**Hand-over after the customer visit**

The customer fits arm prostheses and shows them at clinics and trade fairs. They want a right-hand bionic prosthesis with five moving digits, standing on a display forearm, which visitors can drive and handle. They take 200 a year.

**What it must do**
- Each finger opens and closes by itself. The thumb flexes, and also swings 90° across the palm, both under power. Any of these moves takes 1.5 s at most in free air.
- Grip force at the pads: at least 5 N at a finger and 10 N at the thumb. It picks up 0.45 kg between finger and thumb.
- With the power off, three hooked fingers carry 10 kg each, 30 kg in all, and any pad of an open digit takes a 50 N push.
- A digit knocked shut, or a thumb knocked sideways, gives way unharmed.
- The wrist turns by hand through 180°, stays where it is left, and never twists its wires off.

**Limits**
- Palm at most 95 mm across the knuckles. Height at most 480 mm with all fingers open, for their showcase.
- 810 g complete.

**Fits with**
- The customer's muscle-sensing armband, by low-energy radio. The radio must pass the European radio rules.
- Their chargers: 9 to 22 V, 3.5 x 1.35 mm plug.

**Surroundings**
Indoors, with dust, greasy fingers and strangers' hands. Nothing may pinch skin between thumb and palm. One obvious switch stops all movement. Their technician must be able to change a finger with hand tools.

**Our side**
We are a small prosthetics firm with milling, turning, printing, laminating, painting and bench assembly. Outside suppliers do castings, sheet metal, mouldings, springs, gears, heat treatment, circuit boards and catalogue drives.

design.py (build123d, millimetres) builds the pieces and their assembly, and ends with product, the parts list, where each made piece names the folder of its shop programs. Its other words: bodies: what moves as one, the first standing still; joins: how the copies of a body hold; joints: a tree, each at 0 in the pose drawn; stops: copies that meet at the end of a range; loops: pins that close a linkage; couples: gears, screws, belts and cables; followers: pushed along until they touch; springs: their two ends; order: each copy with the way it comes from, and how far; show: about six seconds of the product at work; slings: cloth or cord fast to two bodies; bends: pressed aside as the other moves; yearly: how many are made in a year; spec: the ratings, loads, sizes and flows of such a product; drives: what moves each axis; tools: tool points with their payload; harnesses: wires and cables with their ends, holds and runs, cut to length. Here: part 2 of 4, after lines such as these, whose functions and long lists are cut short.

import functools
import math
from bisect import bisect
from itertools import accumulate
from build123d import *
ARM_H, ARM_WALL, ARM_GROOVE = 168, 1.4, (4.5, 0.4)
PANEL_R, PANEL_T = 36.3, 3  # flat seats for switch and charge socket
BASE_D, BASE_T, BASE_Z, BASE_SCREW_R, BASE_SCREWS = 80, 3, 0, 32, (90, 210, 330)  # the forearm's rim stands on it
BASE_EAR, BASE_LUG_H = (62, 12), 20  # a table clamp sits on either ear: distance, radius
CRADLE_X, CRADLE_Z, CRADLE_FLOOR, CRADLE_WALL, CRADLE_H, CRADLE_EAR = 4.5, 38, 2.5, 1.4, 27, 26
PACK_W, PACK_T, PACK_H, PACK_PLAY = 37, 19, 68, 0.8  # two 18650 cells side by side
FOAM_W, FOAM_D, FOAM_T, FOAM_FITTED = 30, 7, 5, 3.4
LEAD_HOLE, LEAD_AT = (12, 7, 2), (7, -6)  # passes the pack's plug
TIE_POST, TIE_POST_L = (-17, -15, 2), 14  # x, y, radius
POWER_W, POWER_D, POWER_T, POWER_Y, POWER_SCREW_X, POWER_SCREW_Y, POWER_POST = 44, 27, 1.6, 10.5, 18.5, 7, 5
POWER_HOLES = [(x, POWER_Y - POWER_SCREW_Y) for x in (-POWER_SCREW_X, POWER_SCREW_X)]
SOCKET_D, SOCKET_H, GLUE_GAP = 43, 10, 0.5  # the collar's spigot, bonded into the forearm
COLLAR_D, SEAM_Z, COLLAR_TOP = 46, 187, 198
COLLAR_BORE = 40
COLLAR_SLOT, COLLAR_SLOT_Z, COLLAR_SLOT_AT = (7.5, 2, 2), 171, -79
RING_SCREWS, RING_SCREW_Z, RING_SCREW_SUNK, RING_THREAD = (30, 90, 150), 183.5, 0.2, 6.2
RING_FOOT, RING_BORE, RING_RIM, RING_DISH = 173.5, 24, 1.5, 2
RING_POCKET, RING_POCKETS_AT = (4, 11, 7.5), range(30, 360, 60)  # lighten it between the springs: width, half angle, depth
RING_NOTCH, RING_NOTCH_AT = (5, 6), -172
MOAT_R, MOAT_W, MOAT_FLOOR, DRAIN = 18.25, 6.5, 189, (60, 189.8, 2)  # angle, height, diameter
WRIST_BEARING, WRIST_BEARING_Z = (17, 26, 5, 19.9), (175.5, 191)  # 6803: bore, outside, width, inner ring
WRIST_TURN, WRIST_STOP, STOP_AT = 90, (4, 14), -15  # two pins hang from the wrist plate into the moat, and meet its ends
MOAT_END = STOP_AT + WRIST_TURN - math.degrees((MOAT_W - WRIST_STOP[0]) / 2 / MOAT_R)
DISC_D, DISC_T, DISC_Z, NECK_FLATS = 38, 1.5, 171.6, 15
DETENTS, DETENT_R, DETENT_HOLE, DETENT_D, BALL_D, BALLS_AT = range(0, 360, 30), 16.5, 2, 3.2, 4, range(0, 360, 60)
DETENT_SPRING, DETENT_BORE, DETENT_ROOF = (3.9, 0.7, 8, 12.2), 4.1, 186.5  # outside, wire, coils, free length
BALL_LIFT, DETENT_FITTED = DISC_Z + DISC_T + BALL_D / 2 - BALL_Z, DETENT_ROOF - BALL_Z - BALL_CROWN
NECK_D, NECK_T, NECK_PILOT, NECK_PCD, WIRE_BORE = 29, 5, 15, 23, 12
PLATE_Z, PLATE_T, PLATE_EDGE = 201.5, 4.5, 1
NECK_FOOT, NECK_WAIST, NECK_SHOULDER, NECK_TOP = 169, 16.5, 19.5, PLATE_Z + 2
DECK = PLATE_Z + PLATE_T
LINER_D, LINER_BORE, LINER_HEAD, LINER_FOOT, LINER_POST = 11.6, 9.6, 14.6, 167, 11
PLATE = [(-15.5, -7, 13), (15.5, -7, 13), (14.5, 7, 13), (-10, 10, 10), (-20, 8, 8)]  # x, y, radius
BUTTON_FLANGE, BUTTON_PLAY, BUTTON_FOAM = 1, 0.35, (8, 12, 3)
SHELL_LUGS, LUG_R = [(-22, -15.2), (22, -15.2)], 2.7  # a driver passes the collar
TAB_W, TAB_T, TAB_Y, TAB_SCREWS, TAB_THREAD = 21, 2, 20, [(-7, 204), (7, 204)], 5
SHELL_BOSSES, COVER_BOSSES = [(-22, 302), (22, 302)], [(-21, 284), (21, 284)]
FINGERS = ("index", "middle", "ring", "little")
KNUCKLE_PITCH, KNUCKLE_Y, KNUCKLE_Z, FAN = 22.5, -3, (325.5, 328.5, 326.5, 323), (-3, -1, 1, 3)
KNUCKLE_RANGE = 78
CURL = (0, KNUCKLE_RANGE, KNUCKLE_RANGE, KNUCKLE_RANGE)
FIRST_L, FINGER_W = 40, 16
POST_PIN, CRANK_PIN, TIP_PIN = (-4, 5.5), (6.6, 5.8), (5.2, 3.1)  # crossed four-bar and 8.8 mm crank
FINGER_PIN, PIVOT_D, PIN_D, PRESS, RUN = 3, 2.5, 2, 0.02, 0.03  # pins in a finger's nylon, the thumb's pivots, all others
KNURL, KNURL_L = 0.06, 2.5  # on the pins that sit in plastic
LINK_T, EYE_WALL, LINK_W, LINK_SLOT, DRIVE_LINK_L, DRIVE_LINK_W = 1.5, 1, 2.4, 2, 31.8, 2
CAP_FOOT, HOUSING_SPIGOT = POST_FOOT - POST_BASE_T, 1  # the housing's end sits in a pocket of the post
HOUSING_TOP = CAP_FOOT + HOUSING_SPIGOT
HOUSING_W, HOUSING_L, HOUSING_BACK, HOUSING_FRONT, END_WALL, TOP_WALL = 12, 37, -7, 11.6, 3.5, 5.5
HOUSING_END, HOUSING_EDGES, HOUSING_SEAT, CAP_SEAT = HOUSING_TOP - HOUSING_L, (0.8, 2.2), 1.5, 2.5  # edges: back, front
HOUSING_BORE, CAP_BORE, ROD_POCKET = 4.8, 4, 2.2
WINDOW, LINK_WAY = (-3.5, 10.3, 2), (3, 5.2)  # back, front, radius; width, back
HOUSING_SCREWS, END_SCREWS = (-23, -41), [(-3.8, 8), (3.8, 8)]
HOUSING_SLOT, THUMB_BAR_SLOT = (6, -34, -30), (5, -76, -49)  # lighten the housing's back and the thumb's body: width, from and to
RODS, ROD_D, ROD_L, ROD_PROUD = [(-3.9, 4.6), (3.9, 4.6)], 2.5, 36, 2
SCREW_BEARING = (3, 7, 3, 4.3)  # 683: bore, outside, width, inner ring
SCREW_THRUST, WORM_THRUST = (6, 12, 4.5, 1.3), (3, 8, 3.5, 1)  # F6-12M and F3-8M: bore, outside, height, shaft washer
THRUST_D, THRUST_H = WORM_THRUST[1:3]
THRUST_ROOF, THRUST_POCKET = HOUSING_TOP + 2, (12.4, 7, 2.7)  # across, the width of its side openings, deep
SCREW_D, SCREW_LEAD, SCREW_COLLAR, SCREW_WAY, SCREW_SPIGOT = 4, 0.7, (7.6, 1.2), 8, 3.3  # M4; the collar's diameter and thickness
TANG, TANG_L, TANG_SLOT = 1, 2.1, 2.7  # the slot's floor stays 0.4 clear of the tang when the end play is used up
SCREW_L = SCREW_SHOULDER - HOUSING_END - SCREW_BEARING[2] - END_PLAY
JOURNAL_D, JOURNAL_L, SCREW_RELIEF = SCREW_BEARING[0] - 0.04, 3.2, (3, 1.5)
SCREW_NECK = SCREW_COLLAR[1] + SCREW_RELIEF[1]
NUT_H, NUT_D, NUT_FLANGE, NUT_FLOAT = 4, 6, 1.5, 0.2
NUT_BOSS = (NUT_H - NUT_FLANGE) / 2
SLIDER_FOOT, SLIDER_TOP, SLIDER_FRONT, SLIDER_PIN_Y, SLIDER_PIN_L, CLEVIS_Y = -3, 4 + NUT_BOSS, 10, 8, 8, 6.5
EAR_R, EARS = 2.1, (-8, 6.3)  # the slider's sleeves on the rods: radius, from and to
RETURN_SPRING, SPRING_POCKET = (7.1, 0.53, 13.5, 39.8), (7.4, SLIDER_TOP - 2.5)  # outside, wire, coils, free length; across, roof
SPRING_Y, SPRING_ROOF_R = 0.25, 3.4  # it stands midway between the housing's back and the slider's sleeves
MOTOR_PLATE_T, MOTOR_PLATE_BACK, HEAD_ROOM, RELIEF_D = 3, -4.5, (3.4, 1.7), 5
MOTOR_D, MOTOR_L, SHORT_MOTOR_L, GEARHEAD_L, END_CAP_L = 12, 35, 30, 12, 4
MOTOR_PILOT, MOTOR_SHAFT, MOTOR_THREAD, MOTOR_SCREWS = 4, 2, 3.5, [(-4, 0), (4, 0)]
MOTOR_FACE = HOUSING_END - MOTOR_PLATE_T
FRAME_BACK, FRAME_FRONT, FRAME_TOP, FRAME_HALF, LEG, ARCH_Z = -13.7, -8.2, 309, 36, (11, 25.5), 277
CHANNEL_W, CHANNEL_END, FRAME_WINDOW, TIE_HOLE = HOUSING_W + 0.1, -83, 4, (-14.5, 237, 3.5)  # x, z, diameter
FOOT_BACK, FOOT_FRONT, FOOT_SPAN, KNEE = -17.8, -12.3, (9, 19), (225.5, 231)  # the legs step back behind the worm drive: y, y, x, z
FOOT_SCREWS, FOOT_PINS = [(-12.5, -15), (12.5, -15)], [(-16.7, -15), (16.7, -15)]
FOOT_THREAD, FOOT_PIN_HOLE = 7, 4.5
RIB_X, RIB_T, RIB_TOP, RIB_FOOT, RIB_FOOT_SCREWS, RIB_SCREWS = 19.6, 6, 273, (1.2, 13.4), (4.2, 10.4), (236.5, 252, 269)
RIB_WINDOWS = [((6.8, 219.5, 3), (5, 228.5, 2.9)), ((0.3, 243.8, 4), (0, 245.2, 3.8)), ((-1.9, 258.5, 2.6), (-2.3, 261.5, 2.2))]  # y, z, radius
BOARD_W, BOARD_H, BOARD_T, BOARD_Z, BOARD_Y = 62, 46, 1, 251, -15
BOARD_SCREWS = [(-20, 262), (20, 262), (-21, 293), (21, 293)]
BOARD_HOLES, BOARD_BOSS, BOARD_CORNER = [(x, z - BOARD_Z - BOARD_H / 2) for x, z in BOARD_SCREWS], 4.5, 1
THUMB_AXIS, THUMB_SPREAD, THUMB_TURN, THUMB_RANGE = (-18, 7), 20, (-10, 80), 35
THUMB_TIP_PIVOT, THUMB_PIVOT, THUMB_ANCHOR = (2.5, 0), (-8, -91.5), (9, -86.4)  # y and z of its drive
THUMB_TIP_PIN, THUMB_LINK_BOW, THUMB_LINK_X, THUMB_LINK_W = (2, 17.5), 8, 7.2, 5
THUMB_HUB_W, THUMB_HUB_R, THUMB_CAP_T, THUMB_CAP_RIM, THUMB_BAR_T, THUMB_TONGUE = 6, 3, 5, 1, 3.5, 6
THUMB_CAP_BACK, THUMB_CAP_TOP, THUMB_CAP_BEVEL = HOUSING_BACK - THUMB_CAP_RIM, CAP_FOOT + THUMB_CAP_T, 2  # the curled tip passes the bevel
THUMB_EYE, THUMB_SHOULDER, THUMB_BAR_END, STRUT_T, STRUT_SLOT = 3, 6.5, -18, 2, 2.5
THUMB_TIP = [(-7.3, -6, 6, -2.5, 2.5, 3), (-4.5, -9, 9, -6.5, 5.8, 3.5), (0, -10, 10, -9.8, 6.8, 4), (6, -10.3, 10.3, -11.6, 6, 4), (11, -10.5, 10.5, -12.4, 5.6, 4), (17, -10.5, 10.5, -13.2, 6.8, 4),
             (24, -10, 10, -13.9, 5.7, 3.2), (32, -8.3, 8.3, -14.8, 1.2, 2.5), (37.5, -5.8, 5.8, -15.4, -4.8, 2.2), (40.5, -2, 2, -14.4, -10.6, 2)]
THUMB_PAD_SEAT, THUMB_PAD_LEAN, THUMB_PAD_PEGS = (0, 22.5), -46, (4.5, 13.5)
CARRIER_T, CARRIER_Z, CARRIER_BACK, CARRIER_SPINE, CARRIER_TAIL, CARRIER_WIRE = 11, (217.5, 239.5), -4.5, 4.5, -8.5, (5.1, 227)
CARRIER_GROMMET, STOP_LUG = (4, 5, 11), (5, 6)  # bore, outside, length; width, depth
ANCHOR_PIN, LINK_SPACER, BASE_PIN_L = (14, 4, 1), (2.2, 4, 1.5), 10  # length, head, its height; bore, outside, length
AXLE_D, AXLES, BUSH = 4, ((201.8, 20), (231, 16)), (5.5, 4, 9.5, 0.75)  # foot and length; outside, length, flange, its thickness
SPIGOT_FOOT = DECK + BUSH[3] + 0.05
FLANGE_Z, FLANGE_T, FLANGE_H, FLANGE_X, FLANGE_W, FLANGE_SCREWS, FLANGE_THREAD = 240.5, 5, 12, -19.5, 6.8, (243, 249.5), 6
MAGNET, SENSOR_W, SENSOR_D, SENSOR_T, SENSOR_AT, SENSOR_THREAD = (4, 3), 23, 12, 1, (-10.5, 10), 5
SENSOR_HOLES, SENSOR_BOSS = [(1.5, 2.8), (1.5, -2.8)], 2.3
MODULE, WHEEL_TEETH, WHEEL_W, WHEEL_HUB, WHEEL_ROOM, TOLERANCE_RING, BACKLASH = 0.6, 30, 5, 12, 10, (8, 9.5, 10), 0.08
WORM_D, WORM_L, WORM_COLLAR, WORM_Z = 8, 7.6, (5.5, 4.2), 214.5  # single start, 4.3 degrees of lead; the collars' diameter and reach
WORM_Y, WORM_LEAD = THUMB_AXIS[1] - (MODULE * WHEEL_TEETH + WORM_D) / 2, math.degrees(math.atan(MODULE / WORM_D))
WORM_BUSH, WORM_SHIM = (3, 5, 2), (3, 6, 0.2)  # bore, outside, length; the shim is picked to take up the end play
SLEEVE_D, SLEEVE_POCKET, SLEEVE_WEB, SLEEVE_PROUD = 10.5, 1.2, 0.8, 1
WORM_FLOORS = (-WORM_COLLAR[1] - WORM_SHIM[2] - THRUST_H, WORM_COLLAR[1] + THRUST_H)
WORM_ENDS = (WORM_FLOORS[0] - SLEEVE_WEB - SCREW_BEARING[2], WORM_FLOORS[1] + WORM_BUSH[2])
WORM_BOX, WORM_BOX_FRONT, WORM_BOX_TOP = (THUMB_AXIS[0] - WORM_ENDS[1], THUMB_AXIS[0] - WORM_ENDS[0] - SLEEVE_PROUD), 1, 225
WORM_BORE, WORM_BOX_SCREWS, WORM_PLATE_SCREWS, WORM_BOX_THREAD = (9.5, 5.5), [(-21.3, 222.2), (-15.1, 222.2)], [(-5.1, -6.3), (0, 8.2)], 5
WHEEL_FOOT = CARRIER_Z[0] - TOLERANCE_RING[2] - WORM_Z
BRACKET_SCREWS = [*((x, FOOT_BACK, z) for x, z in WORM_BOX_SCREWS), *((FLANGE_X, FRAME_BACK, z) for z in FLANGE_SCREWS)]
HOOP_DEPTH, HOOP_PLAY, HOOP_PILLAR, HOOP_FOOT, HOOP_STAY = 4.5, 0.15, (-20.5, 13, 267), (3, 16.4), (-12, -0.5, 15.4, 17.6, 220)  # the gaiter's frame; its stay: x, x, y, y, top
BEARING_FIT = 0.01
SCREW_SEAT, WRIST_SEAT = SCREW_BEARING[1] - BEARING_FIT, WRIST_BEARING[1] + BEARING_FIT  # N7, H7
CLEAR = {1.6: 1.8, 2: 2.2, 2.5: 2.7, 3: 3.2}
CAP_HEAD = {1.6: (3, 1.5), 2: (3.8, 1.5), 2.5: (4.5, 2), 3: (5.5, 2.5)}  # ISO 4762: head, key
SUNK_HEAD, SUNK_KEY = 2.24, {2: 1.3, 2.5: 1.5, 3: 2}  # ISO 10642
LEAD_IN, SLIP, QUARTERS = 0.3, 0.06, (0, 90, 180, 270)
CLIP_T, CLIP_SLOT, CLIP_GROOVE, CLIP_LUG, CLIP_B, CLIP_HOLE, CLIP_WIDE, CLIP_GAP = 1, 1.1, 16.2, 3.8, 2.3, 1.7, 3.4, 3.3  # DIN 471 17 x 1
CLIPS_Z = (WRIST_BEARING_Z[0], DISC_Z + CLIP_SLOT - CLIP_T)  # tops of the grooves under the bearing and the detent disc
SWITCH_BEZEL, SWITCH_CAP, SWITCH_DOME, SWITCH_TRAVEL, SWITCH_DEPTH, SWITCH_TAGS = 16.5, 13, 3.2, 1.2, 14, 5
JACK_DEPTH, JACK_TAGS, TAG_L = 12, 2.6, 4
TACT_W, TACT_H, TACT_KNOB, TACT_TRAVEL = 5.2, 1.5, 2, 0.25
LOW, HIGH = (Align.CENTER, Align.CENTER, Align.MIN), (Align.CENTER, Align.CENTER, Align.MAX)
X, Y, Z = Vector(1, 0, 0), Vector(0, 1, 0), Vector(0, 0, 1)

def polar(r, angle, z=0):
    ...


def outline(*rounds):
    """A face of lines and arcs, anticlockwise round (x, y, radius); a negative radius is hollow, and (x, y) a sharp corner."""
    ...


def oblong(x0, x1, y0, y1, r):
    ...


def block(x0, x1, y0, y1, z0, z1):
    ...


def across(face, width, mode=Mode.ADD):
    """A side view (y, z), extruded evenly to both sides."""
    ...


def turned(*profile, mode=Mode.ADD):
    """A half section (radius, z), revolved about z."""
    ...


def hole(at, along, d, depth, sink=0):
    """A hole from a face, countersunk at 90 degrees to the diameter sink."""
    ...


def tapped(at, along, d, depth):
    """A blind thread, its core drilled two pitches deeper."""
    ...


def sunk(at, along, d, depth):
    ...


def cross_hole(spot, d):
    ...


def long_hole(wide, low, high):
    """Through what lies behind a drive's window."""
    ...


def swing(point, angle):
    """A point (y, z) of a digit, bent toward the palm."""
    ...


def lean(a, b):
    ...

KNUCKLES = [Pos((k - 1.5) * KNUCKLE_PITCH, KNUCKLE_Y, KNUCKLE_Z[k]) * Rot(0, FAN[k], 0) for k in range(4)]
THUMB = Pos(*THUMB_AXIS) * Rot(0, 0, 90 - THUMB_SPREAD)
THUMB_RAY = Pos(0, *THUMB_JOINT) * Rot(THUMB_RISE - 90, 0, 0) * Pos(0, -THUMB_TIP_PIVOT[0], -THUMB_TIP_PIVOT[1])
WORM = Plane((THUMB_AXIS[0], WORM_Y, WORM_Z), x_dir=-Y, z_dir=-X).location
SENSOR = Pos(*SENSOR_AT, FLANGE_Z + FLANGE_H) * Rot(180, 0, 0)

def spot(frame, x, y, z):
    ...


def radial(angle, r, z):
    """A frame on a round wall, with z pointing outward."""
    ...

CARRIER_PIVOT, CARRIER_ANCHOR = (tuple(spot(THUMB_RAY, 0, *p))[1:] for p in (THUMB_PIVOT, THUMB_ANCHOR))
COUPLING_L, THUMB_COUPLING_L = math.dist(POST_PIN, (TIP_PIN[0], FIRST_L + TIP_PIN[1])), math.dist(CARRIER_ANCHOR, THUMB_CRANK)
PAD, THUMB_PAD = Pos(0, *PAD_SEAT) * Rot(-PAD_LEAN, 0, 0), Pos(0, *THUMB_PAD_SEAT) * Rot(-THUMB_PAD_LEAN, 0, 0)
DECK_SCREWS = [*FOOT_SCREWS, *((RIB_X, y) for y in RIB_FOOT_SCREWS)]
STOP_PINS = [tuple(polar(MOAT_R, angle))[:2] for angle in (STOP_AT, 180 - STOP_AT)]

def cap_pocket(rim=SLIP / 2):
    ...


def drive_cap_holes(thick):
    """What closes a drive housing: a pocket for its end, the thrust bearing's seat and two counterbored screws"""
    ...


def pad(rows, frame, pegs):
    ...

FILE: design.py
def make_thumb_pad():
    return pad(THUMB_TIP, THUMB_PAD, THUMB_PAD_PEGS)


def link(eyes, wide=LINK_W, thick=LINK_T):
    """A flat link between two eyes (place, pin)"""
    with BuildPart() as flat:
        with BuildSketch() as blank:
            Rectangle(eyes[1][0], wide, align=(Align.MIN, Align.CENTER))
            for x, d in eyes:
                with Locations((x, 0)):
                    Circle(d / 2 + EYE_WALL)
            fillet([v for v in blank.vertices() if abs(v.Y) > wide / 4], 3)
        extrude(amount=thick)
        for x, d in eyes:
            hole((x, 0, 0), Z, d + RUN, thick)
    return flat.part


DRIVE_EYES, COUPLING_EYES = ((0, PIN_D), (DRIVE_LINK_L, FINGER_PIN)), ((0, FINGER_PIN), (COUPLING_L, PIN_D))


def make_drive_link():
    return link(DRIVE_EYES, DRIVE_LINK_W)


def make_coupling_link():
    return link(COUPLING_EYES)


# Linear drive


def link_way():
    return oblong(-LINK_WAY[0] / 2, LINK_WAY[0] / 2, LINK_WAY[1], HOUSING_FRONT + 2, 1)


def housing_plan(back, play=0):
    half, front, edge = HOUSING_W / 2 + play, HOUSING_FRONT + play, HOUSING_EDGES[1]
    return outline((-half, back - play), (half, back - play), (half, front - edge), (half - edge, front), (edge - half, front), (-half, front - edge))


def housing_window():
    return oblong(*WINDOW[:2], HOUSING_END + END_WALL, HOUSING_TOP - TOP_WALL, WINDOW[2])


def thrust_openings():
    """The thrust bearing is as wide as the housing."""
    _, wide, deep = THRUST_POCKET
    return block(-HOUSING_W, HOUSING_W, -wide / 2, wide / 2, HOUSING_TOP - deep, HOUSING_TOP)


def make_drive_housing():
    """The rods slip through its top and are pressed into its floor, under which they locate the motor plate."""
    with BuildPart() as housing:
        add(block(-HOUSING_W / 2, HOUSING_W / 2, HOUSING_BACK, HOUSING_FRONT, HOUSING_END, HOUSING_TOP))
        for side, edge in zip((0, -1), HOUSING_EDGES):
            chamfer(housing.edges().filter_by(Axis.Z).group_by(Axis.Y)[side], edge)
        across(housing_window(), HOUSING_W, Mode.SUBTRACT)
        hole((0, 0, HOUSING_END), Z, SCREW_SEAT, SCREW_BEARING[2], SCREW_SEAT + 2 * LEAD_IN)
        hole((0, 0, HOUSING_END), Z, RELIEF_D, END_WALL)
        hole((0, SPRING_Y, HOUSING_END + END_WALL), Z, SPRING_POCKET[0], WINDOW[2])
        hole((0, 0, HOUSING_TOP), -Z, THRUST_POCKET[0], THRUST_POCKET[2])
        add(thrust_openings(), mode=Mode.SUBTRACT)
        hole((0, 0, HOUSING_TOP), -Z, SCREW_WAY, TOP_WALL + WINDOW[2])
        for z, inward, wall in ((HOUSING_TOP, -Z, TOP_WALL), (HOUSING_END, Z, END_WALL)):
            extrude(Pos(0, 0, z) * link_way(), amount=wall + WINDOW[2], dir=inward, mode=Mode.SUBTRACT)
            for x, y in END_SCREWS:
                hole((x, y, z), inward, 2, wall + 1)
        for x, y in RODS:
            hole((x, y, HOUSING_TOP), -Z, ROD_D + RUN, TOP_WALL)
            hole((x, y, HOUSING_END), Z, ROD_D - BEARING_FIT, END_WALL)
        for z in HOUSING_SCREWS:
            hole((0, HOUSING_BACK, z), Y, 2.5, WINDOW[0] - HOUSING_BACK)
        long_hole(*HOUSING_SLOT)
    return housing.part


def motor_seat(thick):
    """Pilot and face screws of a gearmotor, their heads sunk clear of the bearing."""
    deep = HEAD_ROOM[1]
    extrude(Pos(0, 0, MOTOR_PLATE_T - deep) * head_room(), amount=thick, dir=Z, mode=Mode.SUBTRACT)
    hole((0, 0, MOTOR_PLATE_T - deep), Z, RELIEF_D, thick)
    hole((0, 0, 0), Z, MOTOR_PILOT + RUN, thick)
    for x, y in MOTOR_SCREWS:
        hole((x, y, 0), Z, CLEAR[1.6], thick)


def head_room():
    return outline(*((side * (MOTOR_D / 2 + 1.5), 0, HEAD_ROOM[0] / 2) for side in (-1, 1)))


def make_motor_plate():
    with BuildPart() as plate:
        extrude(housing_plan(MOTOR_PLATE_BACK), amount=MOTOR_PLATE_T, dir=Z)
        extrude(link_way(), amount=MOTOR_PLATE_T, dir=Z, mode=Mode.SUBTRACT)
        motor_seat(MOTOR_PLATE_T)
        for x, y in RODS:
            hole((x, y, MOTOR_PLATE_T), -Z, ROD_D + 0.05, ROD_POCKET)
        for x, y in END_SCREWS:
            hole((x, y, 0), Z, CLEAR[2], MOTOR_PLATE_T)
    return plate.part


def motor_end(foot, shoulder):
    """Half section of the journal that slides in a 683 bearing."""
    return (0, foot), (JOURNAL_D / 2 - LEAD_IN, foot), (JOURNAL_D / 2, foot + LEAD_IN), (JOURNAL_D / 2, shoulder)


def tang_slot(foot):
    with Locations((0, 0, foot)):
        Box(SCREW_D, TANG, TANG_SLOT, align=LOW, mode=Mode.SUBTRACT)


def make_lead_screw():
    """Its collar bears on the thrust bearing's washer. The nut goes on from the motor's end."""
    (collar, thick), relief, spigot, foot = SCREW_COLLAR, SCREW_RELIEF[0] / 2, (SCREW_THRUST[0] - RUN) / 2, -SCREW_L - JOURNAL_L
    with BuildPart() as screw:
        turned(*motor_end(foot, -SCREW_L), (SCREW_D / 2, -SCREW_L), (SCREW_D / 2, -SCREW_NECK), (relief, -SCREW_NECK), (relief, -thick), (collar / 2, -thick), (collar / 2, 0),
               (spigot, 0), (spigot, SCREW_SPIGOT - LEAD_IN), (spigot - LEAD_IN, SCREW_SPIGOT), (0, SCREW_SPIGOT))
        tang_slot(foot)
    return screw.part


def rider_plan(back, *front):
    """Round the screw and both rods."""
    left, right = ((x, y, EAR_R) for x, y in RODS)
    return outline(back, right, *front, left)


def make_drive_nut():
    """It floats: the rods only keep it from turning, and its lower boss pushes the slider on the screw's axis. The upper one rises into the housing's top."""
    with BuildPart() as nut:
        extrude(Pos(0, 0, NUT_BOSS) * rider_plan((0, 0, NUT_D / 2)), amount=NUT_FLANGE, dir=Z)
        with Locations((0, 0, 0), (0, 0, NUT_BOSS + NUT_FLANGE)):
            Cylinder(NUT_D / 2, NUT_BOSS, align=LOW)
        extrude(link_way(), amount=NUT_H, dir=Z, mode=Mode.SUBTRACT)
        hole((0, 0, 0), Z, SCREW_D, NUT_H)
        for x, y in RODS:
            hole((x, y, NUT_BOSS), Z, ROD_D + NUT_FLOAT, NUT_FLANGE)
    return nut.part


def spring_pocket():
    r = SPRING_POCKET[0] / 2
    return Pos(0, SPRING_Y) * outline((0, 0, r), (-r, -r, r), (r, -r, r))


def make_slider():
    """Its two long sleeves take the moment of the link, which pulls beside the screw."""
    low, high = EARS
    with BuildPart() as slider:
        extrude(Pos(0, 0, SLIDER_FOOT) * rider_plan((0, SPRING_Y, SPRING_ROOF_R), *((side * (SLIDER_PIN_L / 2 - 1), SLIDER_FRONT - 1, 1) for side in (1, -1))), amount=SLIDER_TOP - SLIDER_FOOT, dir=Z)
        with Locations(*((x, y, low) for x, y in RODS)):
            Cylinder(EAR_R, high - low, align=LOW)
        extrude(outline((0, CLEVIS_Y, STRUT_SLOT / 2), (0, SLIDER_FRONT + 2, STRUT_SLOT / 2)), amount=SLIDER_TOP, both=True, mode=Mode.SUBTRACT)
        extrude(Pos(0, 0, SLIDER_FOOT) * spring_pocket(), amount=SPRING_POCKET[1] - SLIDER_FOOT, dir=Z, mode=Mode.SUBTRACT)
        hole((0, 0, 0), Z, SCREW_D + 0.4, SLIDER_TOP)
        for x, y in RODS:
            hole((x, y, low), Z, ROD_D + RUN, high - low)
        cross_hole((SLIDER_PIN_Y, 0), PIN_D - PRESS)
    return slider.part


def slider_z(curl):
    y, z = swing(CRANK_PIN, curl)
    return z - math.sqrt(DRIVE_LINK_L**2 - (y - SLIDER_PIN_Y) ** 2)


def tip_curl(curl):
    """How far the coupling link has bent the middle joint: 90 degrees for the knuckle's 78."""
    joint, post, r = (0, FIRST_L), swing(POST_PIN, -curl), math.hypot(*TIP_PIN)
    far = math.dist(joint, post)
    return lean(joint, post) % 360 - math.degrees(math.acos((r * r + far * far - COUPLING_L**2) / (2 * r * far))) - lean((0, 0), TIP_PIN)


def spring_length(curl):
    return slider_z(curl) + SPRING_POCKET[1] - HOUSING_END - END_WALL


def coil(sizes, fitted):
    outside, wire, *_ = sizes
    with BuildPart() as spring:
        Cylinder(outside / 2, fitted, align=LOW)
        hole((0, 0, 0), Z, outside - 2 * wire, fitted)
    return spring.part


def make_return_spring():
    """Round the lead screw, from the housing's floor to the slider: 3.7 N open, 6 N closed."""
    return coil(RETURN_SPRING, spring_length(0))


def make_closed_return_spring():
    return coil(RETURN_SPRING, spring_length(KNUCKLE_RANGE))


# Thumb

STRUT_EYES, THUMB_COUPLING_EYES = (((0, PIN_D), (length, PIN_D)) for length in (math.dist(THUMB_ANCHOR, (SLIDER_PIN_Y, slider_z(0))), THUMB_COUPLING_L))


def make_thumb_knuckle():
    """Closes the thumb's drive and carries its tip"""
    (y, z), back, top = THUMB_TIP_PIVOT, THUMB_CAP_BACK, THUMB_CAP_TOP
    with BuildPart() as knuckle:
        extrude(Pos(0, 0, CAP_FOOT) * cap_pocket(THUMB_CAP_RIM), amount=THUMB_CAP_T, dir=Z)
        across(outline((back, top - THUMB_CAP_BEVEL), (back + THUMB_CAP_BEVEL, top), (back, top)), 2 * HOUSING_W, Mode.SUBTRACT)
        across(outline((y - THUMB_HUB_R, HOUSING_TOP + 1), (y + THUMB_HUB_R, HOUSING_TOP + 1), (y, z, THUMB_HUB_R)), THUMB_HUB_W)
        drive_cap_holes(THUMB_CAP_T)
        cross_hole(THUMB_TIP_PIVOT, PIVOT_D + RUN)
    return knuckle.part


def thumb_body_side():
    back, (y, z) = HOUSING_BACK - THUMB_BAR_T, THUMB_PIVOT
    return outline((y, z, THUMB_EYE), (HOUSING_BACK + 4, z + 6, -4), (HOUSING_BACK - 1, THUMB_BAR_END - 1, 1), (back + 1, THUMB_BAR_END - 1, 1), (back - 4, z + 6, -4))


def make_thumb_body():
    """The thumb's backbone"""
    with BuildPart() as bar:
        across(thumb_body_side(), HOUSING_W)
        for x in (-HOUSING_W - THUMB_TONGUE / 2, THUMB_TONGUE / 2):
            add(block(x, x + HOUSING_W, -20, 0, THUMB_PIVOT[1] - 5, THUMB_PIVOT[1] + THUMB_SHOULDER), mode=Mode.SUBTRACT)
        housing_screw_holes(Pos())
        long_hole(*THUMB_BAR_SLOT)
        cross_hole(THUMB_PIVOT, PIVOT_D + RUN)
    return bar.part


def make_thumb_drive_link():
    return link(STRUT_EYES, thick=STRUT_T)


def make_thumb_coupling_link():
    with BuildPart() as flat:
        with BuildSketch():
            SlotArc(Edge.make_three_point_arc((0, 0), (THUMB_COUPLING_L / 2, -THUMB_LINK_BOW), (THUMB_COUPLING_L, 0)), THUMB_LINK_W)
            with Locations((0, 0), (THUMB_COUPLING_L, 0)):
                Circle((PIN_D + RUN) / 2, mode=Mode.SUBTRACT)
        extrude(amount=LINK_T, dir=Z)
    return flat.part


def make_anchor_pin():
    """Holds both thumb links on the carrier"""
    long, head, high = ANCHOR_PIN
    with BuildPart() as pin:
        Cylinder(PIN_D / 2, long, align=LOW)
        chamfer(pin.edges().sort_by(Axis.Z)[-1], LEAD_IN)
        Cylinder(head / 2, high, align=HIGH)
    return pin.part


def carrier_side():
    low, high = CARRIER_Z
    tail = (CARRIER_TAIL + 1, high - 2.7, 1), (CARRIER_TAIL + 1, high - 4.5, 1), (CARRIER_BACK - 3.2, high - 9, -3.2)
    return outline((CARRIER_BACK, low), (17, low + 3, 3), (*CARRIER_ANCHOR, 2.5), (14, low + 7.7, -3.2), (CARRIER_SPINE + 3.2, low + 8, -3.2), (CARRIER_SPINE + 3.2, high - 11.3, -3.2),
                   (*CARRIER_PIVOT, high - CARRIER_PIVOT[1]), (CARRIER_BACK, high), *tail)


def make_thumb_carrier():
    """Turns about the upright axles, with the worm wheel on its spigot, and bears the thumb's two base pins"""
    (low, high), spigot = CARRIER_Z, TOLERANCE_RING[0] / 2
    with BuildPart() as carrier:
        across(carrier_side(), CARRIER_T)
        turned((0, SPIGOT_FOOT), (spigot - LEAD_IN, SPIGOT_FOOT), (spigot, SPIGOT_FOOT + LEAD_IN), (spigot, low), (0, low))
        for (r, z), wide, deep in ((CARRIER_PIVOT, THUMB_TONGUE + 0.2, THUMB_EYE + 0.5), (CARRIER_ANCHOR, STRUT_SLOT, PIN_D / 2 + EYE_WALL + 0.5)):
            add(block(-wide / 2, wide / 2, r - deep, r + 10, z - 7, z + 7), mode=Mode.SUBTRACT)
        hole((0, 0, SPIGOT_FOOT), Z, AXLE_D - PRESS, high - SPIGOT_FOOT)
        hole((0, CARRIER_BACK, CARRIER_WIRE[1]), Y, CARRIER_WIRE[0], 10)
        cross_hole(CARRIER_PIVOT, PIVOT_D - PRESS)
        cross_hole(CARRIER_ANCHOR, PIN_D - PRESS)
    return carrier.part


def make_thumb_flange():
    """Upper bearing of the carrier. The lug under it stops the carrier's arm and its tail, and the boss on it carries the angle sensor"""
    (wide, deep), left, right = STOP_LUG, FLANGE_X - FLANGE_W / 2, FLANGE_X + FLANGE_W / 2
    near, far, motor = CARRIER_T / 2 + 1, CARRIER_T / 2 + wide - 1, MOTOR_D / 2 + 0.4
    lug = [(p.X, p.Y, 1) for p in (spot(THUMB * Rot(0, 0, -THUMB_TURN[1]), x, r, 0) for x, r in ((far, near), (far, far), (near, far), (near, near)))]
    boss = [(p.X, p.Y, SENSOR_BOSS) for p in (spot(SENSOR, x, y, 0) for x, y in SENSOR_HOLES)]
    with BuildPart() as flange:
        extrude(Pos(0, 0, FLANGE_Z) * outline((left, FRAME_FRONT), (right, FRAME_FRONT), (right + motor, KNUCKLE_Y, -motor), boss[0], *lug[1:3], (*THUMB_AXIS, THUMB_AXIS[0] - left)), amount=FLANGE_T, dir=Z)
        add(block(left, right, FRAME_FRONT, FRAME_FRONT + FLANGE_T, FLANGE_Z, FLANGE_Z + FLANGE_H))
        extrude(Pos(0, 0, FLANGE_Z) * outline(*boss), amount=FLANGE_H, dir=Z)
        extrude(Pos(0, 0, FLANGE_Z) * outline(*lug), amount=deep, dir=-Z)
        hole((*THUMB_AXIS, FLANGE_Z), Z, BUSH[0], FLANGE_T, BUSH[0] + 2 * LEAD_IN)
        for z in FLANGE_SCREWS:
            tapped((FLANGE_X, FRAME_FRONT, z), Y, 2.5, FLANGE_THREAD)
        for x, y in SENSOR_HOLES:
            tapped(spot(SENSOR, x, y, 0), -Z, 2, SENSOR_THREAD)
    return flange.part


def make_worm():
    lead, flank, root, crest = math.pi * MODULE, math.tan(math.radians(20)), WORM_D / 2 - 1.25 * MODULE, WORM_D / 2 + MODULE
    gap = [(-r, side * (lead / 4 + (r - WORM_D / 2) * flank)) for r, side in ((root, 1), (crest + 0.2, 1), (crest + 0.2, -1), (root, -1))]
    groove = Solid.sweep(Plane.XZ * outline(*gap), Wire([Rot(0, 0, 180) * Edge.make_helix(lead, lead, WORM_D / 2)]), is_frenet=True)
    (collar, reach), (foot, top), r = WORM_COLLAR, WORM_ENDS, JOURNAL_D / 2
    with BuildPart() as worm:
        Cylinder(crest, WORM_L, rotation=(0, 0, 45))
        for k in range(-3, 3):
            add(Pos(0, 0, k * lead) * groove, mode=Mode.SUBTRACT)
        turned(*motor_end(foot, -reach), (collar / 2, -reach), (collar / 2, reach), (r, reach), (r, top - LEAD_IN), (r - LEAD_IN, top), (0, top))
        tang_slot(foot)
    return worm.part


def wheel_teeth():
    """Involute teeth of 20 degrees, one of them on +x."""
    pitch = MODULE * WHEEL_TEETH / 2 / math.cos(math.radians(WORM_LEAD))
    base, involute = pitch * math.cos(math.radians(20)), lambda a: math.tan(a) - a
    half = lambda r: math.degrees((math.pi * MODULE / 2 - BACKLASH) / (2 * pitch) + involute(math.radians(20)) - involute(math.acos(min(base / r, 1))))
    radii, step, edges = (pitch - 1.25 * MODULE, pitch, pitch + MODULE), 360 / WHEEL_TEETH, []
    for k in range(WHEEL_TEETH):
        up, down, after = ([polar(r, at + side * half(r)) for r in radii] for at, side in ((k * step, -1), (k * step, 1), ((k + 1) * step, -1)))
        edges += [Edge.make_three_point_arc(*up), Edge.make_line(up[2], down[2]), Edge.make_three_point_arc(*down[::-1]), Edge.make_line(down[0], after[0])]
    return Face(Wire(edges))


def make_worm_wheel():
    """Hobbed straight through, without a throat, and run in with its worm"""
    twist, seat = math.degrees(WHEEL_W * math.tan(math.radians(WORM_LEAD)) / (MODULE * WHEEL_TEETH / 2)), CARRIER_Z[0] - WORM_Z
    with BuildPart() as wheel:
        add(Solid.extrude_linear_with_rotation(Pos(0, 0, -WHEEL_W / 2) * Rot(0, 0, -twist / 2) * wheel_teeth(), (0, 0, -WHEEL_W / 2), (0, 0, WHEEL_W), twist))
        with Locations((0, 0, WHEEL_FOOT)):
            Cylinder(WHEEL_HUB / 2, seat - WHEEL_FOOT, align=LOW)
        hole((0, 0, seat), -Z, TOLERANCE_RING[1], seat - WHEEL_FOOT, TOLERANCE_RING[1] + 0.4)
    return wheel.part

def make_worm_housing():
    """All goes in from the motor's side: thrust bearing, worm, shim, thrust bearing and sleeve, each a slip fit."""
    (left, right), (x, y), mouth = WORM_BOX, THUMB_AXIS, WORM_ENDS[0] + SLEEVE_PROUD
    with BuildPart() as housing:
        extrude(Pos(0, 0, DECK) * outline((left + 4, FOOT_FRONT + 4, 4), (right, FOOT_FRONT), (right, WORM_BOX_FRONT), (left, WORM_BOX_FRONT)), amount=WORM_BOX_TOP - DECK, dir=Z)
        hole((x, y, DECK), Z, 2 * WHEEL_ROOM, WORM_BOX_TOP - DECK)
        hole(spot(WORM, 0, 0, mouth), -X, SLEEVE_D, WORM_FLOORS[0] + SLEEVE_POCKET - mouth, SLEEVE_D + 2 * LEAD_IN)
        for d, end in (WORM_BORE, (THRUST_D + 0.1, WORM_FLOORS[1]), (WORM_BUSH[1] - PRESS, WORM_ENDS[1])):
            hole(spot(WORM, 0, 0, mouth), -X, d, end - mouth)
        for u, v in WORM_PLATE_SCREWS:
            tapped(spot(WORM, u, v, mouth), -X, 2, WORM_BOX_THREAD)
        for x, z in WORM_BOX_SCREWS:
            tapped((x, FOOT_FRONT, z), Y, 2.5, FLANGE_THREAD)
    return housing.part


def make_worm_sleeve():
    """Holds the worm's near bearings. It stands proud of the housing, and centres the motor's plate."""
    out, seat, pocket, web = (SLEEVE_D - RUN) / 2, SCREW_SEAT / 2, (THRUST_D + SLIP) / 2, RELIEF_D / 2
    foot, floor, top = WORM_ENDS[0], WORM_FLOORS[0], WORM_FLOORS[0] + SLEEVE_POCKET
    with BuildPart() as ring:
        turned((seat + LEAD_IN, foot), (out - LEAD_IN, foot), (out, foot + LEAD_IN), (out, top), (pocket, top), (pocket, floor), (web, floor), (web, floor - SLEEVE_WEB), (seat, floor - SLEEVE_WEB), (seat, foot + LEAD_IN))
    return ring.part


def make_worm_motor_plate():
    thick, (lower, upper) = MOTOR_PLATE_T + SLEEVE_PROUD, WORM_PLATE_SCREWS
    with BuildPart() as plate:
        extrude(outline((*lower, 2), (0, 0, SLEEVE_D / 2 + 1.2), (*upper, 2.2), (-4, 3.5, 2.5)), amount=thick, dir=Z)
        hole((0, 0, thick), -Z, SLEEVE_D, SLEEVE_PROUD)
        motor_seat(thick)
        for x, y in WORM_PLATE_SCREWS:
            hole((x, y, 0), Z, CLEAR[2], thick)
    return plate.part


# Palm frame and wrist


def housing_screw_holes(frame):
    for z in HOUSING_SCREWS:
        hole(spot(frame, 0, HOUSING_BACK, z), -Y, CLEAR[2.5], HOUSING_SEAT)
        hole(spot(frame, 0, HOUSING_BACK - HOUSING_SEAT, z), -Y, HOUSING_BORE, 5)


def frame_outline():
    (inner, outer), (heel, toe) = LEG, FOOT_SPAN
    foot = (inner - 6, KNEE[0], -6), (heel, DECK + 8, 0), (heel, DECK, 0), (toe, DECK, 0), (toe + 6, DECK + 6.5, -6), (outer - 5.8, KNEE[0] - 2.5, 5)
    half = [(inner - 6, ARCH_Z - 6, -6), *foot, (outer + 8, ARCH_Z - 10, -8), (FRAME_HALF - 4, ARCH_Z + 6, 4), (FRAME_HALF - 3, FRAME_TOP - 3, 3)]
    return outline(*half, *((-x, z, r) for x, z, r in reversed(half)))


def frame_channel(knuckle):
    return knuckle * (Plane.XZ * outline((0, HOUSING_TOP + 2, CHANNEL_W / 2), (0, CHANNEL_END, CHANNEL_W / 2)))


def frame_windows():
    upper, lower = HOUSING_SCREWS
    between = [outline(*((p.X, p.Z, FRAME_WINDOW) for p in (spot(knuckle, 0, 0, upper - 8), spot(knuckle, 0, 0, lower + 8)))) for knuckle in KNUCKLES[1:3]]
    return [*between, outline((0, ARCH_Z + 8, FRAME_WINDOW - 0.5), (0, FRAME_TOP - 8, FRAME_WINDOW - 0.5))]


def make_palm_frame():
    """Carries the four finger modules in channels, the worm drive and the board"""
    thick = FRAME_FRONT - FRAME_BACK
    with BuildPart() as frame:
        extrude(Plane.XZ.offset(-FRAME_FRONT) * frame_outline(), amount=FRAME_FRONT - FOOT_BACK, dir=-Y)
        add(block(-FRAME_HALF, FRAME_HALF, FOOT_FRONT, FRAME_FRONT, DECK, KNEE[0]), mode=Mode.SUBTRACT)
        add(block(-FRAME_HALF, FRAME_HALF, FOOT_BACK, FRAME_BACK, KNEE[1], FRAME_TOP), mode=Mode.SUBTRACT)
        for knuckle in KNUCKLES:
            extrude(frame_channel(knuckle), amount=-HOUSING_BACK, dir=-Y, mode=Mode.SUBTRACT)
            housing_screw_holes(knuckle)
        for window in frame_windows():
            extrude(Plane.XZ.offset(-FRAME_FRONT) * window, amount=thick, dir=-Y, mode=Mode.SUBTRACT)
        for x, z in BOARD_SCREWS:
            add(Solid.make_cylinder(BOARD_BOSS / 2, FRAME_BACK - BOARD_Y, Plane((x, BOARD_Y, z), z_dir=Y)))
            hole((x, BOARD_Y, z), Y, 2, FRAME_FRONT - BOARD_Y)
        for d, spots in ((2, [*COVER_BOSSES, HOOP_PILLAR[::2]]), (CLEAR[2], SHELL_BOSSES), (TIE_HOLE[2], [TIE_HOLE[:2]])):
            for x, z in spots:
                hole((x, FRAME_BACK, z), Y, d, thick)
        for at in BRACKET_SCREWS:
            sunk(at, Y, 2.5, thick)
        for z in RIB_SCREWS:
            sunk((RIB_X, FRAME_BACK, z), Y, 3, thick)
        for x, y in FOOT_SCREWS:
            tapped((x, y, DECK), Z, 3, FOOT_THREAD)
        for x, y in FOOT_PINS:
            hole((x, y, DECK), Z, PIN_D + 0.05, FOOT_PIN_HOLE)
    return frame.part


def make_palm_rib():
    """Braces the frame to the front of the wrist plate, over the thumb's rotation motor"""
    heel, toe = RIB_FOOT
    with BuildPart() as rib:
        across(outline((heel, DECK), (toe, DECK), (toe - 10, DECK + 10, 10), (FRAME_FRONT + 5, RIB_TOP - 2, 2), (FRAME_FRONT, RIB_TOP), (FRAME_FRONT, KNEE[1]), (heel - 8, WORM_Z + 4, -8)), RIB_T)
        for window in RIB_WINDOWS:
            across(outline(*window), RIB_T, Mode.SUBTRACT)
        for y in RIB_FOOT_SCREWS:
            tapped((0, y, DECK), Z, 3, FOOT_THREAD)
        for z in RIB_SCREWS:
            tapped((0, FRAME_FRONT, z), Y, 3, FLANGE_THREAD)
    return rib.part


def make_wrist_plate():
    with BuildPart() as plate:
        extrude(outline(*PLATE), amount=PLATE_T, dir=Z)
        chamfer(plate.faces().sort_by(Axis.Z)[0].edges(), PLATE_EDGE)
        hole((0, 0, 0), Z, NECK_PILOT + RUN, PLATE_T, NECK_PILOT + 1)
        hole((*THUMB_AXIS, PLATE_T), -Z, BUSH[0], PLATE_T, BUSH[0] + 2 * LEAD_IN)
        for angle in QUARTERS:
            sunk(polar(NECK_PCD / 2, angle, PLATE_T), -Z, 3, PLATE_T)
        for x, y in SHELL_LUGS:
            sunk((x, y, 0), Z, 2, PLATE_T)
        for x, z in TAB_SCREWS:
            tapped((x, TAB_Y, z - PLATE_Z), -Y, 2, TAB_THREAD)
        for d, spots in ((CLEAR[3], DECK_SCREWS), (2, [HOOP_FOOT]), (PIN_D - PRESS, FOOT_PINS), (WRIST_STOP[0] - PRESS, STOP_PINS)):
            for x, y in spots:
                hole((x, y, 0), Z, d, PLATE_T)
    return plate.part


def neck_flat(side):
    return block(-10, 10, *sorted((side * NECK_FLATS / 2, side * 16)), NECK_FOOT, DISC_Z + DISC_T + 0.2)


def make_wrist_neck():
    """The hollow axle of the wrist, relieved between its bearing seats."""
    r, wide, (lower, upper) = WRIST_BEARING[0] / 2, WRIST_BEARING[2], WRIST_BEARING_Z
    with BuildPart() as neck:
        turned((WIRE_BORE / 2, NECK_FOOT), (r - LEAD_IN, NECK_FOOT), (r, NECK_FOOT + LEAD_IN), (r, upper + wide), (NECK_SHOULDER / 2, upper + wide), (NECK_SHOULDER / 2, PLATE_Z - NECK_T), (NECK_D / 2, PLATE_Z - NECK_T),
               (NECK_D / 2, PLATE_Z), (NECK_PILOT / 2, PLATE_Z), (NECK_PILOT / 2, NECK_TOP - LEAD_IN), (NECK_PILOT / 2 - LEAD_IN, NECK_TOP), (WIRE_BORE / 2, NECK_TOP))
        for d, low, high in ((NECK_WAIST, lower + wide, upper), *((CLIP_GROOVE, z - CLIP_SLOT, z) for z in CLIPS_Z)):  # DIN 471 17 x 1
            turned((d / 2, low), (r + 1, low), (r + 1, high), (d / 2, high), mode=Mode.SUBTRACT)
        for side in (-1, 1):
            add(neck_flat(side), mode=Mode.SUBTRACT)
        for angle in QUARTERS:
            hole(polar(NECK_PCD / 2, angle, PLATE_Z), -Z, 3, NECK_T)
    return neck.part


def make_detent_disc():
    """Hardened, and turned by the neck's two flats; the balls click into its seats"""
    with BuildPart() as disc:
        with BuildSketch() as bore:
            Circle(WRIST_BEARING[0] / 2 + 0.1)
            Rectangle(DISC_D, NECK_FLATS + 0.1, mode=Mode.INTERSECT)
        Cylinder(DISC_D / 2, DISC_T, align=LOW)
        extrude(bore.sketch, amount=DISC_T, mode=Mode.SUBTRACT)
        for angle in DETENTS:
            hole(polar(DETENT_R, angle, DISC_T), -Z, DETENT_HOLE, DISC_T, DETENT_D)
    return disc.part


def make_detent_spring():
    """The ball nests in its end coil: 13 N on a seated ball and 20 N between the seats"""
    return coil(DETENT_SPRING, DETENT_FITTED)


def make_wrist_grommet():
    """Lines the wire way through plate and neck"""
    bore, r = LINER_BORE / 2, LINER_D / 2
    with BuildPart() as liner:
        turned((bore + LEAD_IN, LINER_FOOT), (r, LINER_FOOT), (r, NECK_TOP), (LINER_HEAD / 2, NECK_TOP), (LINER_HEAD / 2, DECK - 0.3), (bore + 2, DECK - 2.3, 2), (bore, LINER_FOOT + 1))
        with Locations((0, (LINER_HEAD + LINER_BORE) / 4, NECK_TOP)):
            Cylinder((LINER_HEAD - LINER_BORE) / 4 - 0.05, LINER_POST, align=LOW)  # the wrist lead is tied to it
    return liner.part


def moat():
    return SlotArc(Edge.make_three_point_arc(*(polar(MOAT_R, angle) for angle in (180 - MOAT_END, 270, MOAT_END))), MOAT_W).face()


def ring_pockets():
    return [[polar(DETENT_R, angle + side * RING_POCKET[1], RING_FOOT) for side in (-1, 1)] for angle in RING_POCKETS_AT]


def make_wrist_ring():
    """The collar's upper ring, which houses both wrist bearings and the detent's springs."""
    out, spigot, seat, (wide, deep), track = COLLAR_D / 2, (COLLAR_BORE - SLIP) / 2, WRIST_SEAT / 2, RING_NOTCH, moat()
    low, high, dish = WRIST_BEARING_Z[0] + WRIST_BEARING[2], WRIST_BEARING_Z[1], COLLAR_TOP - RING_DISH
    with BuildPart() as ring:
        turned((seat + LEAD_IN, RING_FOOT), (spigot - 0.5, RING_FOOT), (spigot, RING_FOOT + 0.5), (spigot, SEAM_Z), (out - LEAD_IN, SEAM_Z), (out, SEAM_Z + LEAD_IN), (out, COLLAR_TOP - LEAD_IN), (out - LEAD_IN, COLLAR_TOP),
               (out - RING_RIM, COLLAR_TOP), (out - RING_RIM, dish), (seat + LEAD_IN, dish), (seat, dish - LEAD_IN), (seat, high), (RING_BORE / 2, high), (RING_BORE / 2, low), (seat, low), (seat, RING_FOOT + LEAD_IN))
        extrude(Pos(0, 0, MOAT_FLOOR) * track, amount=dish - MOAT_FLOOR, dir=Z, mode=Mode.SUBTRACT)
        hole(polar(out, *DRAIN[:2]), polar(-1, DRAIN[0]), DRAIN[2], 2 * RING_RIM)  # drains the moat, on the palm side
        add(radial(RING_NOTCH_AT, out, COLLAR_TOP) * block(-1, deep, -wide / 2, wide / 2, -3, 1), mode=Mode.SUBTRACT)
        for angle in BALLS_AT:
            hole(polar(DETENT_R, angle, RING_FOOT), Z, DETENT_BORE, DETENT_ROOF - RING_FOOT)
        for ends in ring_pockets():
            extrude(Pos(0, 0, RING_FOOT) * outline(*((p.X, p.Y, RING_POCKET[0] / 2) for p in ends)), amount=RING_POCKET[2], dir=Z, mode=Mode.SUBTRACT)
        for angle in RING_SCREWS:
            tapped(polar(spigot, angle, RING_SCREW_Z), polar(-1, angle), 2.5, RING_THREAD)
    return ring.part


def make_wrist_collar():
    out, spigot, bore, foot = COLLAR_D / 2, SOCKET_D / 2, COLLAR_BORE / 2, ARM_H - SOCKET_H
    with BuildPart() as collar:
        turned((bore, foot), (spigot - 0.5, foot), (spigot, foot + 0.5), (spigot, ARM_H), (out, ARM_H), (out, SEAM_Z - LEAD_IN), (out - LEAD_IN, SEAM_Z), (bore + 0.6, SEAM_Z), (bore, SEAM_Z - 0.6))
        with BuildSketch(Plane(radial(COLLAR_SLOT_AT, out, COLLAR_SLOT_Z))):
            SlotOverall(*COLLAR_SLOT[:2], rotation=90)
        extrude(amount=-COLLAR_SLOT[2], mode=Mode.SUBTRACT)
        for angle in RING_SCREWS:  # on the palm side
            hole(polar(out, angle, RING_SCREW_Z), polar(-1, angle), CLEAR[2.5], 6, SUNK_HEAD * 2.5 + 2 * RING_SCREW_SUNK)
    return collar.part


# Fittings and boards


def make_base_plate():
    """Reaches out beyond the forearm's rim, with an ear on either side for a table clamp"""
    (at, r), middle = BASE_EAR, (0, 0, BASE_D / 2)
    with BuildPart() as plate:
        extrude(outline((-at, 0, r), middle, (at, 0, r), middle), amount=BASE_T, dir=Z)
        for angle in BASE_SCREWS:
            sunk(polar(BASE_SCREW_R, angle), Z, 3, BASE_T)
    return plate.part


def make_battery_cradle():
    wide, deep = PACK_W + PACK_PLAY, PACK_T + PACK_PLAY
    with BuildPart() as cradle:
        with BuildSketch():
            SlotOverall(wide + 2 * CRADLE_WALL, deep + 2 * CRADLE_WALL)
        extrude(amount=CRADLE_H)
        with BuildSketch(Plane.XY.offset(CRADLE_FLOOR)):
            SlotOverall(wide, deep)
        extrude(amount=CRADLE_H, mode=Mode.SUBTRACT)
        chamfer(cradle.faces().sort_by(Axis.Z)[-1].inner_wires()[0].edges(), 0.6)
        extrude(outline((-CRADLE_EAR, 0, 3.5), (CRADLE_EAR, 0, 3.5), (POWER_SCREW_X, POWER_SCREW_Y, 4), (-POWER_SCREW_X, POWER_SCREW_Y, 4)), amount=CRADLE_FLOOR, dir=Z)
        for side in (-1, 1):
            with Locations((side * POWER_SCREW_X, POWER_SCREW_Y)):
                Cylinder(3, POWER_POST, align=HIGH)
            hole((side * POWER_SCREW_X, POWER_SCREW_Y, -POWER_POST), Z, 3, POWER_POST)
            hole((side * CRADLE_EAR, 0, 0), Z, 3.6, CRADLE_FLOOR)
        extrude(outline((TIE_POST[0], 0, TIE_POST[2]), TIE_POST), amount=CRADLE_FLOOR, dir=Z)
        with Locations(TIE_POST[:2]):
            Cylinder(TIE_POST[2], TIE_POST_L, align=HIGH)  # the wrist lead is tied to it
        with BuildSketch():
            with Locations(LEAD_AT):
                RectangleRounded(*LEAD_HOLE)
        extrude(amount=CRADLE_FLOOR, mode=Mode.SUBTRACT)
    return cradle.part


def make_foam_pad():
    with BuildPart() as foam:
        with BuildSketch():
            RectangleRounded(FOAM_W, FOAM_D, 1)
        extrude(amount=FOAM_T)
    return foam.part


def make_button_foam():
    """Holds the back button out against its shell, clear of the mode switch."""
    bore, outside, thick = BUTTON_FOAM
    with BuildPart() as foam:
        Cylinder(outside / 2, thick, align=LOW)
        hole((0, 0, 0), Z, bore, thick)
    return foam.part


def bare_board(wide, high, thick, holes):
    with BuildPart() as board:
        with BuildSketch():
            RectangleRounded(wide, high, BOARD_CORNER)
            with Locations(*holes):
                Circle(CLEAR[2] / 2, mode=Mode.SUBTRACT)
        extrude(amount=thick)
    return board.part


def make_power_board():
    return bare_board(POWER_W, POWER_D, POWER_T, POWER_HOLES)


def make_hand_board():
    return bare_board(BOARD_W, BOARD_H, BOARD_T, BOARD_HOLES)


def make_sensor_board():
    return bare_board(SENSOR_W, SENSOR_D, SENSOR_T, SENSOR_HOLES)


# Bought parts


def hex_socket(z, key, depth):
    extrude(Pos(0, 0, z) * outline(*(tuple(polar(key / math.sqrt(3), 60 * k))[:2] for k in range(6))), amount=depth, dir=-Z, mode=Mode.SUBTRACT)


@functools.cache
def cap_screw(d, length):
    head, key = CAP_HEAD[d]
    with BuildPart() as screw:
        turned((0, -length), (0.38 * d, -length), (d / 2, 0.12 * d - length), (d / 2, 0), (head / 2, 0), (head / 2, 0.9 * d), (head / 2 - 0.1 * d, d), (0, d))
        hex_socket(d, key, 0.55 * d)
    return screw.part


@functools.cache
def sunk_screw(d, length):
    with BuildPart() as screw:
        turned((0, -length), (0.4 * d, -length), (d / 2, 0.1 * d - length), (d / 2, (1 - SUNK_HEAD) * d / 2), (SUNK_HEAD * d / 2, 0), (0, 0))
        hex_socket(0, SUNK_KEY[d], 0.44 * d)
    return screw.part


@functools.cache
def dowel(d, length):
    with BuildPart() as pin:
        Cylinder(d / 2, length, align=LOW)
        chamfer(pin.edges().filter_by(GeomType.CIRCLE), d / 10)
    return pin.part


@functools.cache
def knurled_pin(d, length):
    r, crest, edge = d / 2, (d + KNURL) / 2, d / 10
    with BuildPart() as pin:
        turned((0, 0), (r - edge, 0), (r, edge), (r, length - KNURL_L), (crest, length - KNURL_L + edge), (crest, length - edge), (r - edge, length), (0, length))
    return pin.part


@functools.cache
def sleeve(bore, outside, length, align=LOW):
    with BuildPart() as ring:
        Cylinder(outside / 2, length, align=align)
        Cylinder(bore / 2, length, align=align, mode=Mode.SUBTRACT)
    return ring.part


@functools.cache
def inner_ring(bore, outside, width, inner):
    r, edge = bore / 2, width / 16
    with BuildPart() as ring:
        turned((r, edge), (r + edge, 0), (inner / 2, 0), (inner / 2, width), (r + edge, width), (r, width - edge))
    return ring.part


@functools.cache
def outer_ring(bore, outside, width, inner):
    shield, rim, r, edge = inner / 2 + 0.03, (outside + bore - inner) / 2, outside / 2, width / 16
    with BuildPart() as ring:
        turned((shield, 0.3), (rim, 0.3), (rim, 0), (r - edge, 0), (r, edge), (r, width - edge), (r - edge, width), (rim, width), (rim, width - 0.3), (shield, width - 0.3))
    return ring.part


def thrust_washer(bore, outside, high, washer):
    return sleeve(bore, outside - 0.2, washer)


@functools.cache
def thrust_race(bore, outside, high, washer):
    """A thrust bearing's cage and housing washer, over its shaft washer."""
    inner, r, cage = bore / 2 + 0.1, outside / 2, washer + 0.02
    with BuildPart() as race:
        turned((inner, cage), (r - 0.3, cage), (r - 0.3, high - washer), (r, high - washer), (r, high), (inner, high))
    return race.part


@functools.cache
def gearmotor(length):
    """Planetary gearhead, coreless motor and end cap in line; the gearhead's face is z = 0."""
    r = MOTOR_D / 2
    with BuildPart() as motor:
        turned((0, -length), (r - 0.5, -length), (r, 0.5 - length), (r, END_CAP_L - length), (r - 0.15, END_CAP_L - length), (r - 0.15, -GEARHEAD_L), (r, -GEARHEAD_L), (r, 0), (MOTOR_PILOT / 2, 0), (MOTOR_PILOT / 2, 1), (0, 1))
        hole((0, 0, 1), -Z, MOTOR_SHAFT + 0.04, 5)
        for x, y in MOTOR_SCREWS:
            hole((x, y, 0), -Z, 1.6, MOTOR_THREAD)
    return motor.part


def make_gearmotor_shaft():
    end = MOTOR_PLATE_T + TANG_L
    with BuildPart() as shaft:
        with Locations((0, 0, end)):
            Cylinder(MOTOR_SHAFT / 2, end + 3.95, align=HIGH)
            with Locations((0, TANG - 0.03), (0, 0.03 - TANG)):
                Box(MOTOR_SHAFT, TANG, TANG_SLOT, align=HIGH, mode=Mode.SUBTRACT)
    return shaft.part


def make_bush():
    outside, length, flange, thick = BUSH
    with BuildPart() as bush:
        turned((AXLE_D / 2 + 0.02, thick - length), (outside / 2 - 0.3, thick - length), (outside / 2, thick - length + 0.5), (outside / 2, 0), (flange / 2, 0), (flange / 2, thick), (AXLE_D / 2 + 0.02, thick))
    return bush.part


def make_tolerance_ring():
    bore, outside, length = TOLERANCE_RING
    return sleeve(bore - 2 * PRESS, outside + 2 * PRESS, length, HIGH)


def make_circlip():
    inner, lug = CLIP_GROOVE / 2, (CLIP_GAP + CLIP_WIDE) / 2
    with BuildPart() as ring:
        with BuildSketch():
            with Locations((0, 0.2 * CLIP_B)):
                Circle(inner + 0.8 * CLIP_B)
            with Locations((-lug, -0.6 * inner), (lug, -0.6 * inner)):
                Rectangle(CLIP_WIDE, inner + CLIP_LUG, align=(Align.CENTER, Align.MAX))
            Circle(inner + CLIP_LUG, mode=Mode.INTERSECT)
            Circle(inner, mode=Mode.SUBTRACT)
            Rectangle(CLIP_GAP, inner + 2 * CLIP_LUG, align=(Align.CENTER, Align.MAX), mode=Mode.SUBTRACT)
            with Locations((-lug, -inner - 1.5), (lug, -inner - 1.5)):
                Circle(CLIP_HOLE / 2, mode=Mode.SUBTRACT)
        extrude(amount=CLIP_T)
    return ring.part


def make_detent_ball():
    with BuildPart() as ball:
        Sphere(BALL_D / 2)
    return ball.part


def make_magnet():
    """Magnetised across its diameter."""
    with BuildPart() as magnet:
        Cylinder(MAGNET[0] / 2, MAGNET[1], align=LOW)
        chamfer(magnet.edges().filter_by(GeomType.CIRCLE), 0.15)
    return magnet.part


def make_power_switch():
    with BuildPart() as switch:
        turned((0, -SWITCH_DEPTH), (5, -SWITCH_DEPTH), (5, -10), (6, -10), (6, 0), (SWITCH_BEZEL / 2, 0), (SWITCH_BEZEL / 2, 1.7), (SWITCH_BEZEL / 2 - 0.8, 2.5), (SWITCH_CAP / 2 + 0.1, 2.5), (SWITCH_CAP / 2 + 0.1, 0.5), (4.05, 0.5), (4.05, -5), (0, -5))
        with Locations((-SWITCH_TAGS / 2, 0, -SWITCH_DEPTH), (SWITCH_TAGS / 2, 0, -SWITCH_DEPTH)):
            Box(0.5, 2.2, TAG_L, align=HIGH)
    return switch.part


def make_power_button():
    foot, r = 0.5 + SWITCH_TRAVEL, SWITCH_CAP / 2
    with BuildPart() as button:
        with BuildSketch(Plane.XZ):
            with BuildLine():
                Polyline((r, foot + 1), (r, foot), (4, foot), (4, foot - 5), (0, foot - 5), (0, foot + SWITCH_DOME))
                TangentArc((0, foot + SWITCH_DOME), (r, foot + 1), tangent=(1, 0))
            make_face()
        revolve(axis=Axis.Z)
    return button.part


def panel_nut(d, flats, high):
    with BuildPart() as nut:
        with BuildSketch(Plane.XY.offset(-PANEL_T)):
            RegularPolygon(flats / 2, 6, major_radius=False)
            Circle(d / 2, mode=Mode.SUBTRACT)
        extrude(amount=-high)
    return nut.part


def make_charge_socket():
    with BuildPart() as socket:
        turned((0, -JACK_DEPTH), (4, -JACK_DEPTH), (4, 0), (5.1, 0), (5.1, 1), (4.6, 1.5), (1.95, 1.5), (1.95, -7.5), (0.65, -7.5), (0.65, 0.5), (0, 0.5))
        with Locations((0, 0, -JACK_DEPTH), (0, JACK_TAGS, -JACK_DEPTH)):
            Box(1.6, 0.3, TAG_L, align=HIGH)
    return socket.part


def make_mode_switch():
    with BuildPart() as switch:
        Box(TACT_W, TACT_W, TACT_H - TACT_TRAVEL, align=LOW)
        hole((0, 0, 0.3), Z, TACT_KNOB + 0.1, TACT_H)
    return switch.part


def make_mode_switch_knob():
    with BuildPart() as knob:
        with Locations((0, 0, TACT_H)):
            Cylinder(TACT_KNOB / 2, TACT_H - TACT_TRAVEL - 0.3, align=HIGH)
    return knob.part


def make_battery_pack():
    with BuildPart() as pack:
        with BuildSketch():
            SlotOverall(PACK_W, PACK_T)
        extrude(amount=PACK_H)
        fillet(pack.faces().sort_by(Axis.Z)[-1].edges(), 1)
    return pack.part


# Places. Drives 1 to 4 are the fingers', 5 is the thumb's; motor 6 and bearing 6 are the worm's.

DOWN, BACKWARD, FORWARD = Rot(180, 0, 0), Rot(90, 0, 0), Rot(-90, 0, 0)
DIGITS = (*FINGERS, "thumb")
DRIVES = [*KNUCKLES, THUMB * THUMB_RAY]
FIRSTS = [knuckle * Rot(-curl, 0, 0) for knuckle, curl in zip(KNUCKLES, CURL)]
TIPS = [first * Pos(0, 0, FIRST_L) * Rot(-tip_curl(curl), 0, 0) for first, curl in zip(FIRSTS, CURL)]
SLIDERS = [drive * Pos(0, 0, slider_z(curl)) for drive, curl in zip(DRIVES, (*CURL, 0))]
WORM_PHASE = Rot(0, 0, -THUMB_SPREAD * WHEEL_TEETH)
MOTORS = [*(drive * Pos(0, 0, MOTOR_FACE) for drive in DRIVES), WORM * Pos(0, 0, WORM_ENDS[0] - MOTOR_PLATE_T)]
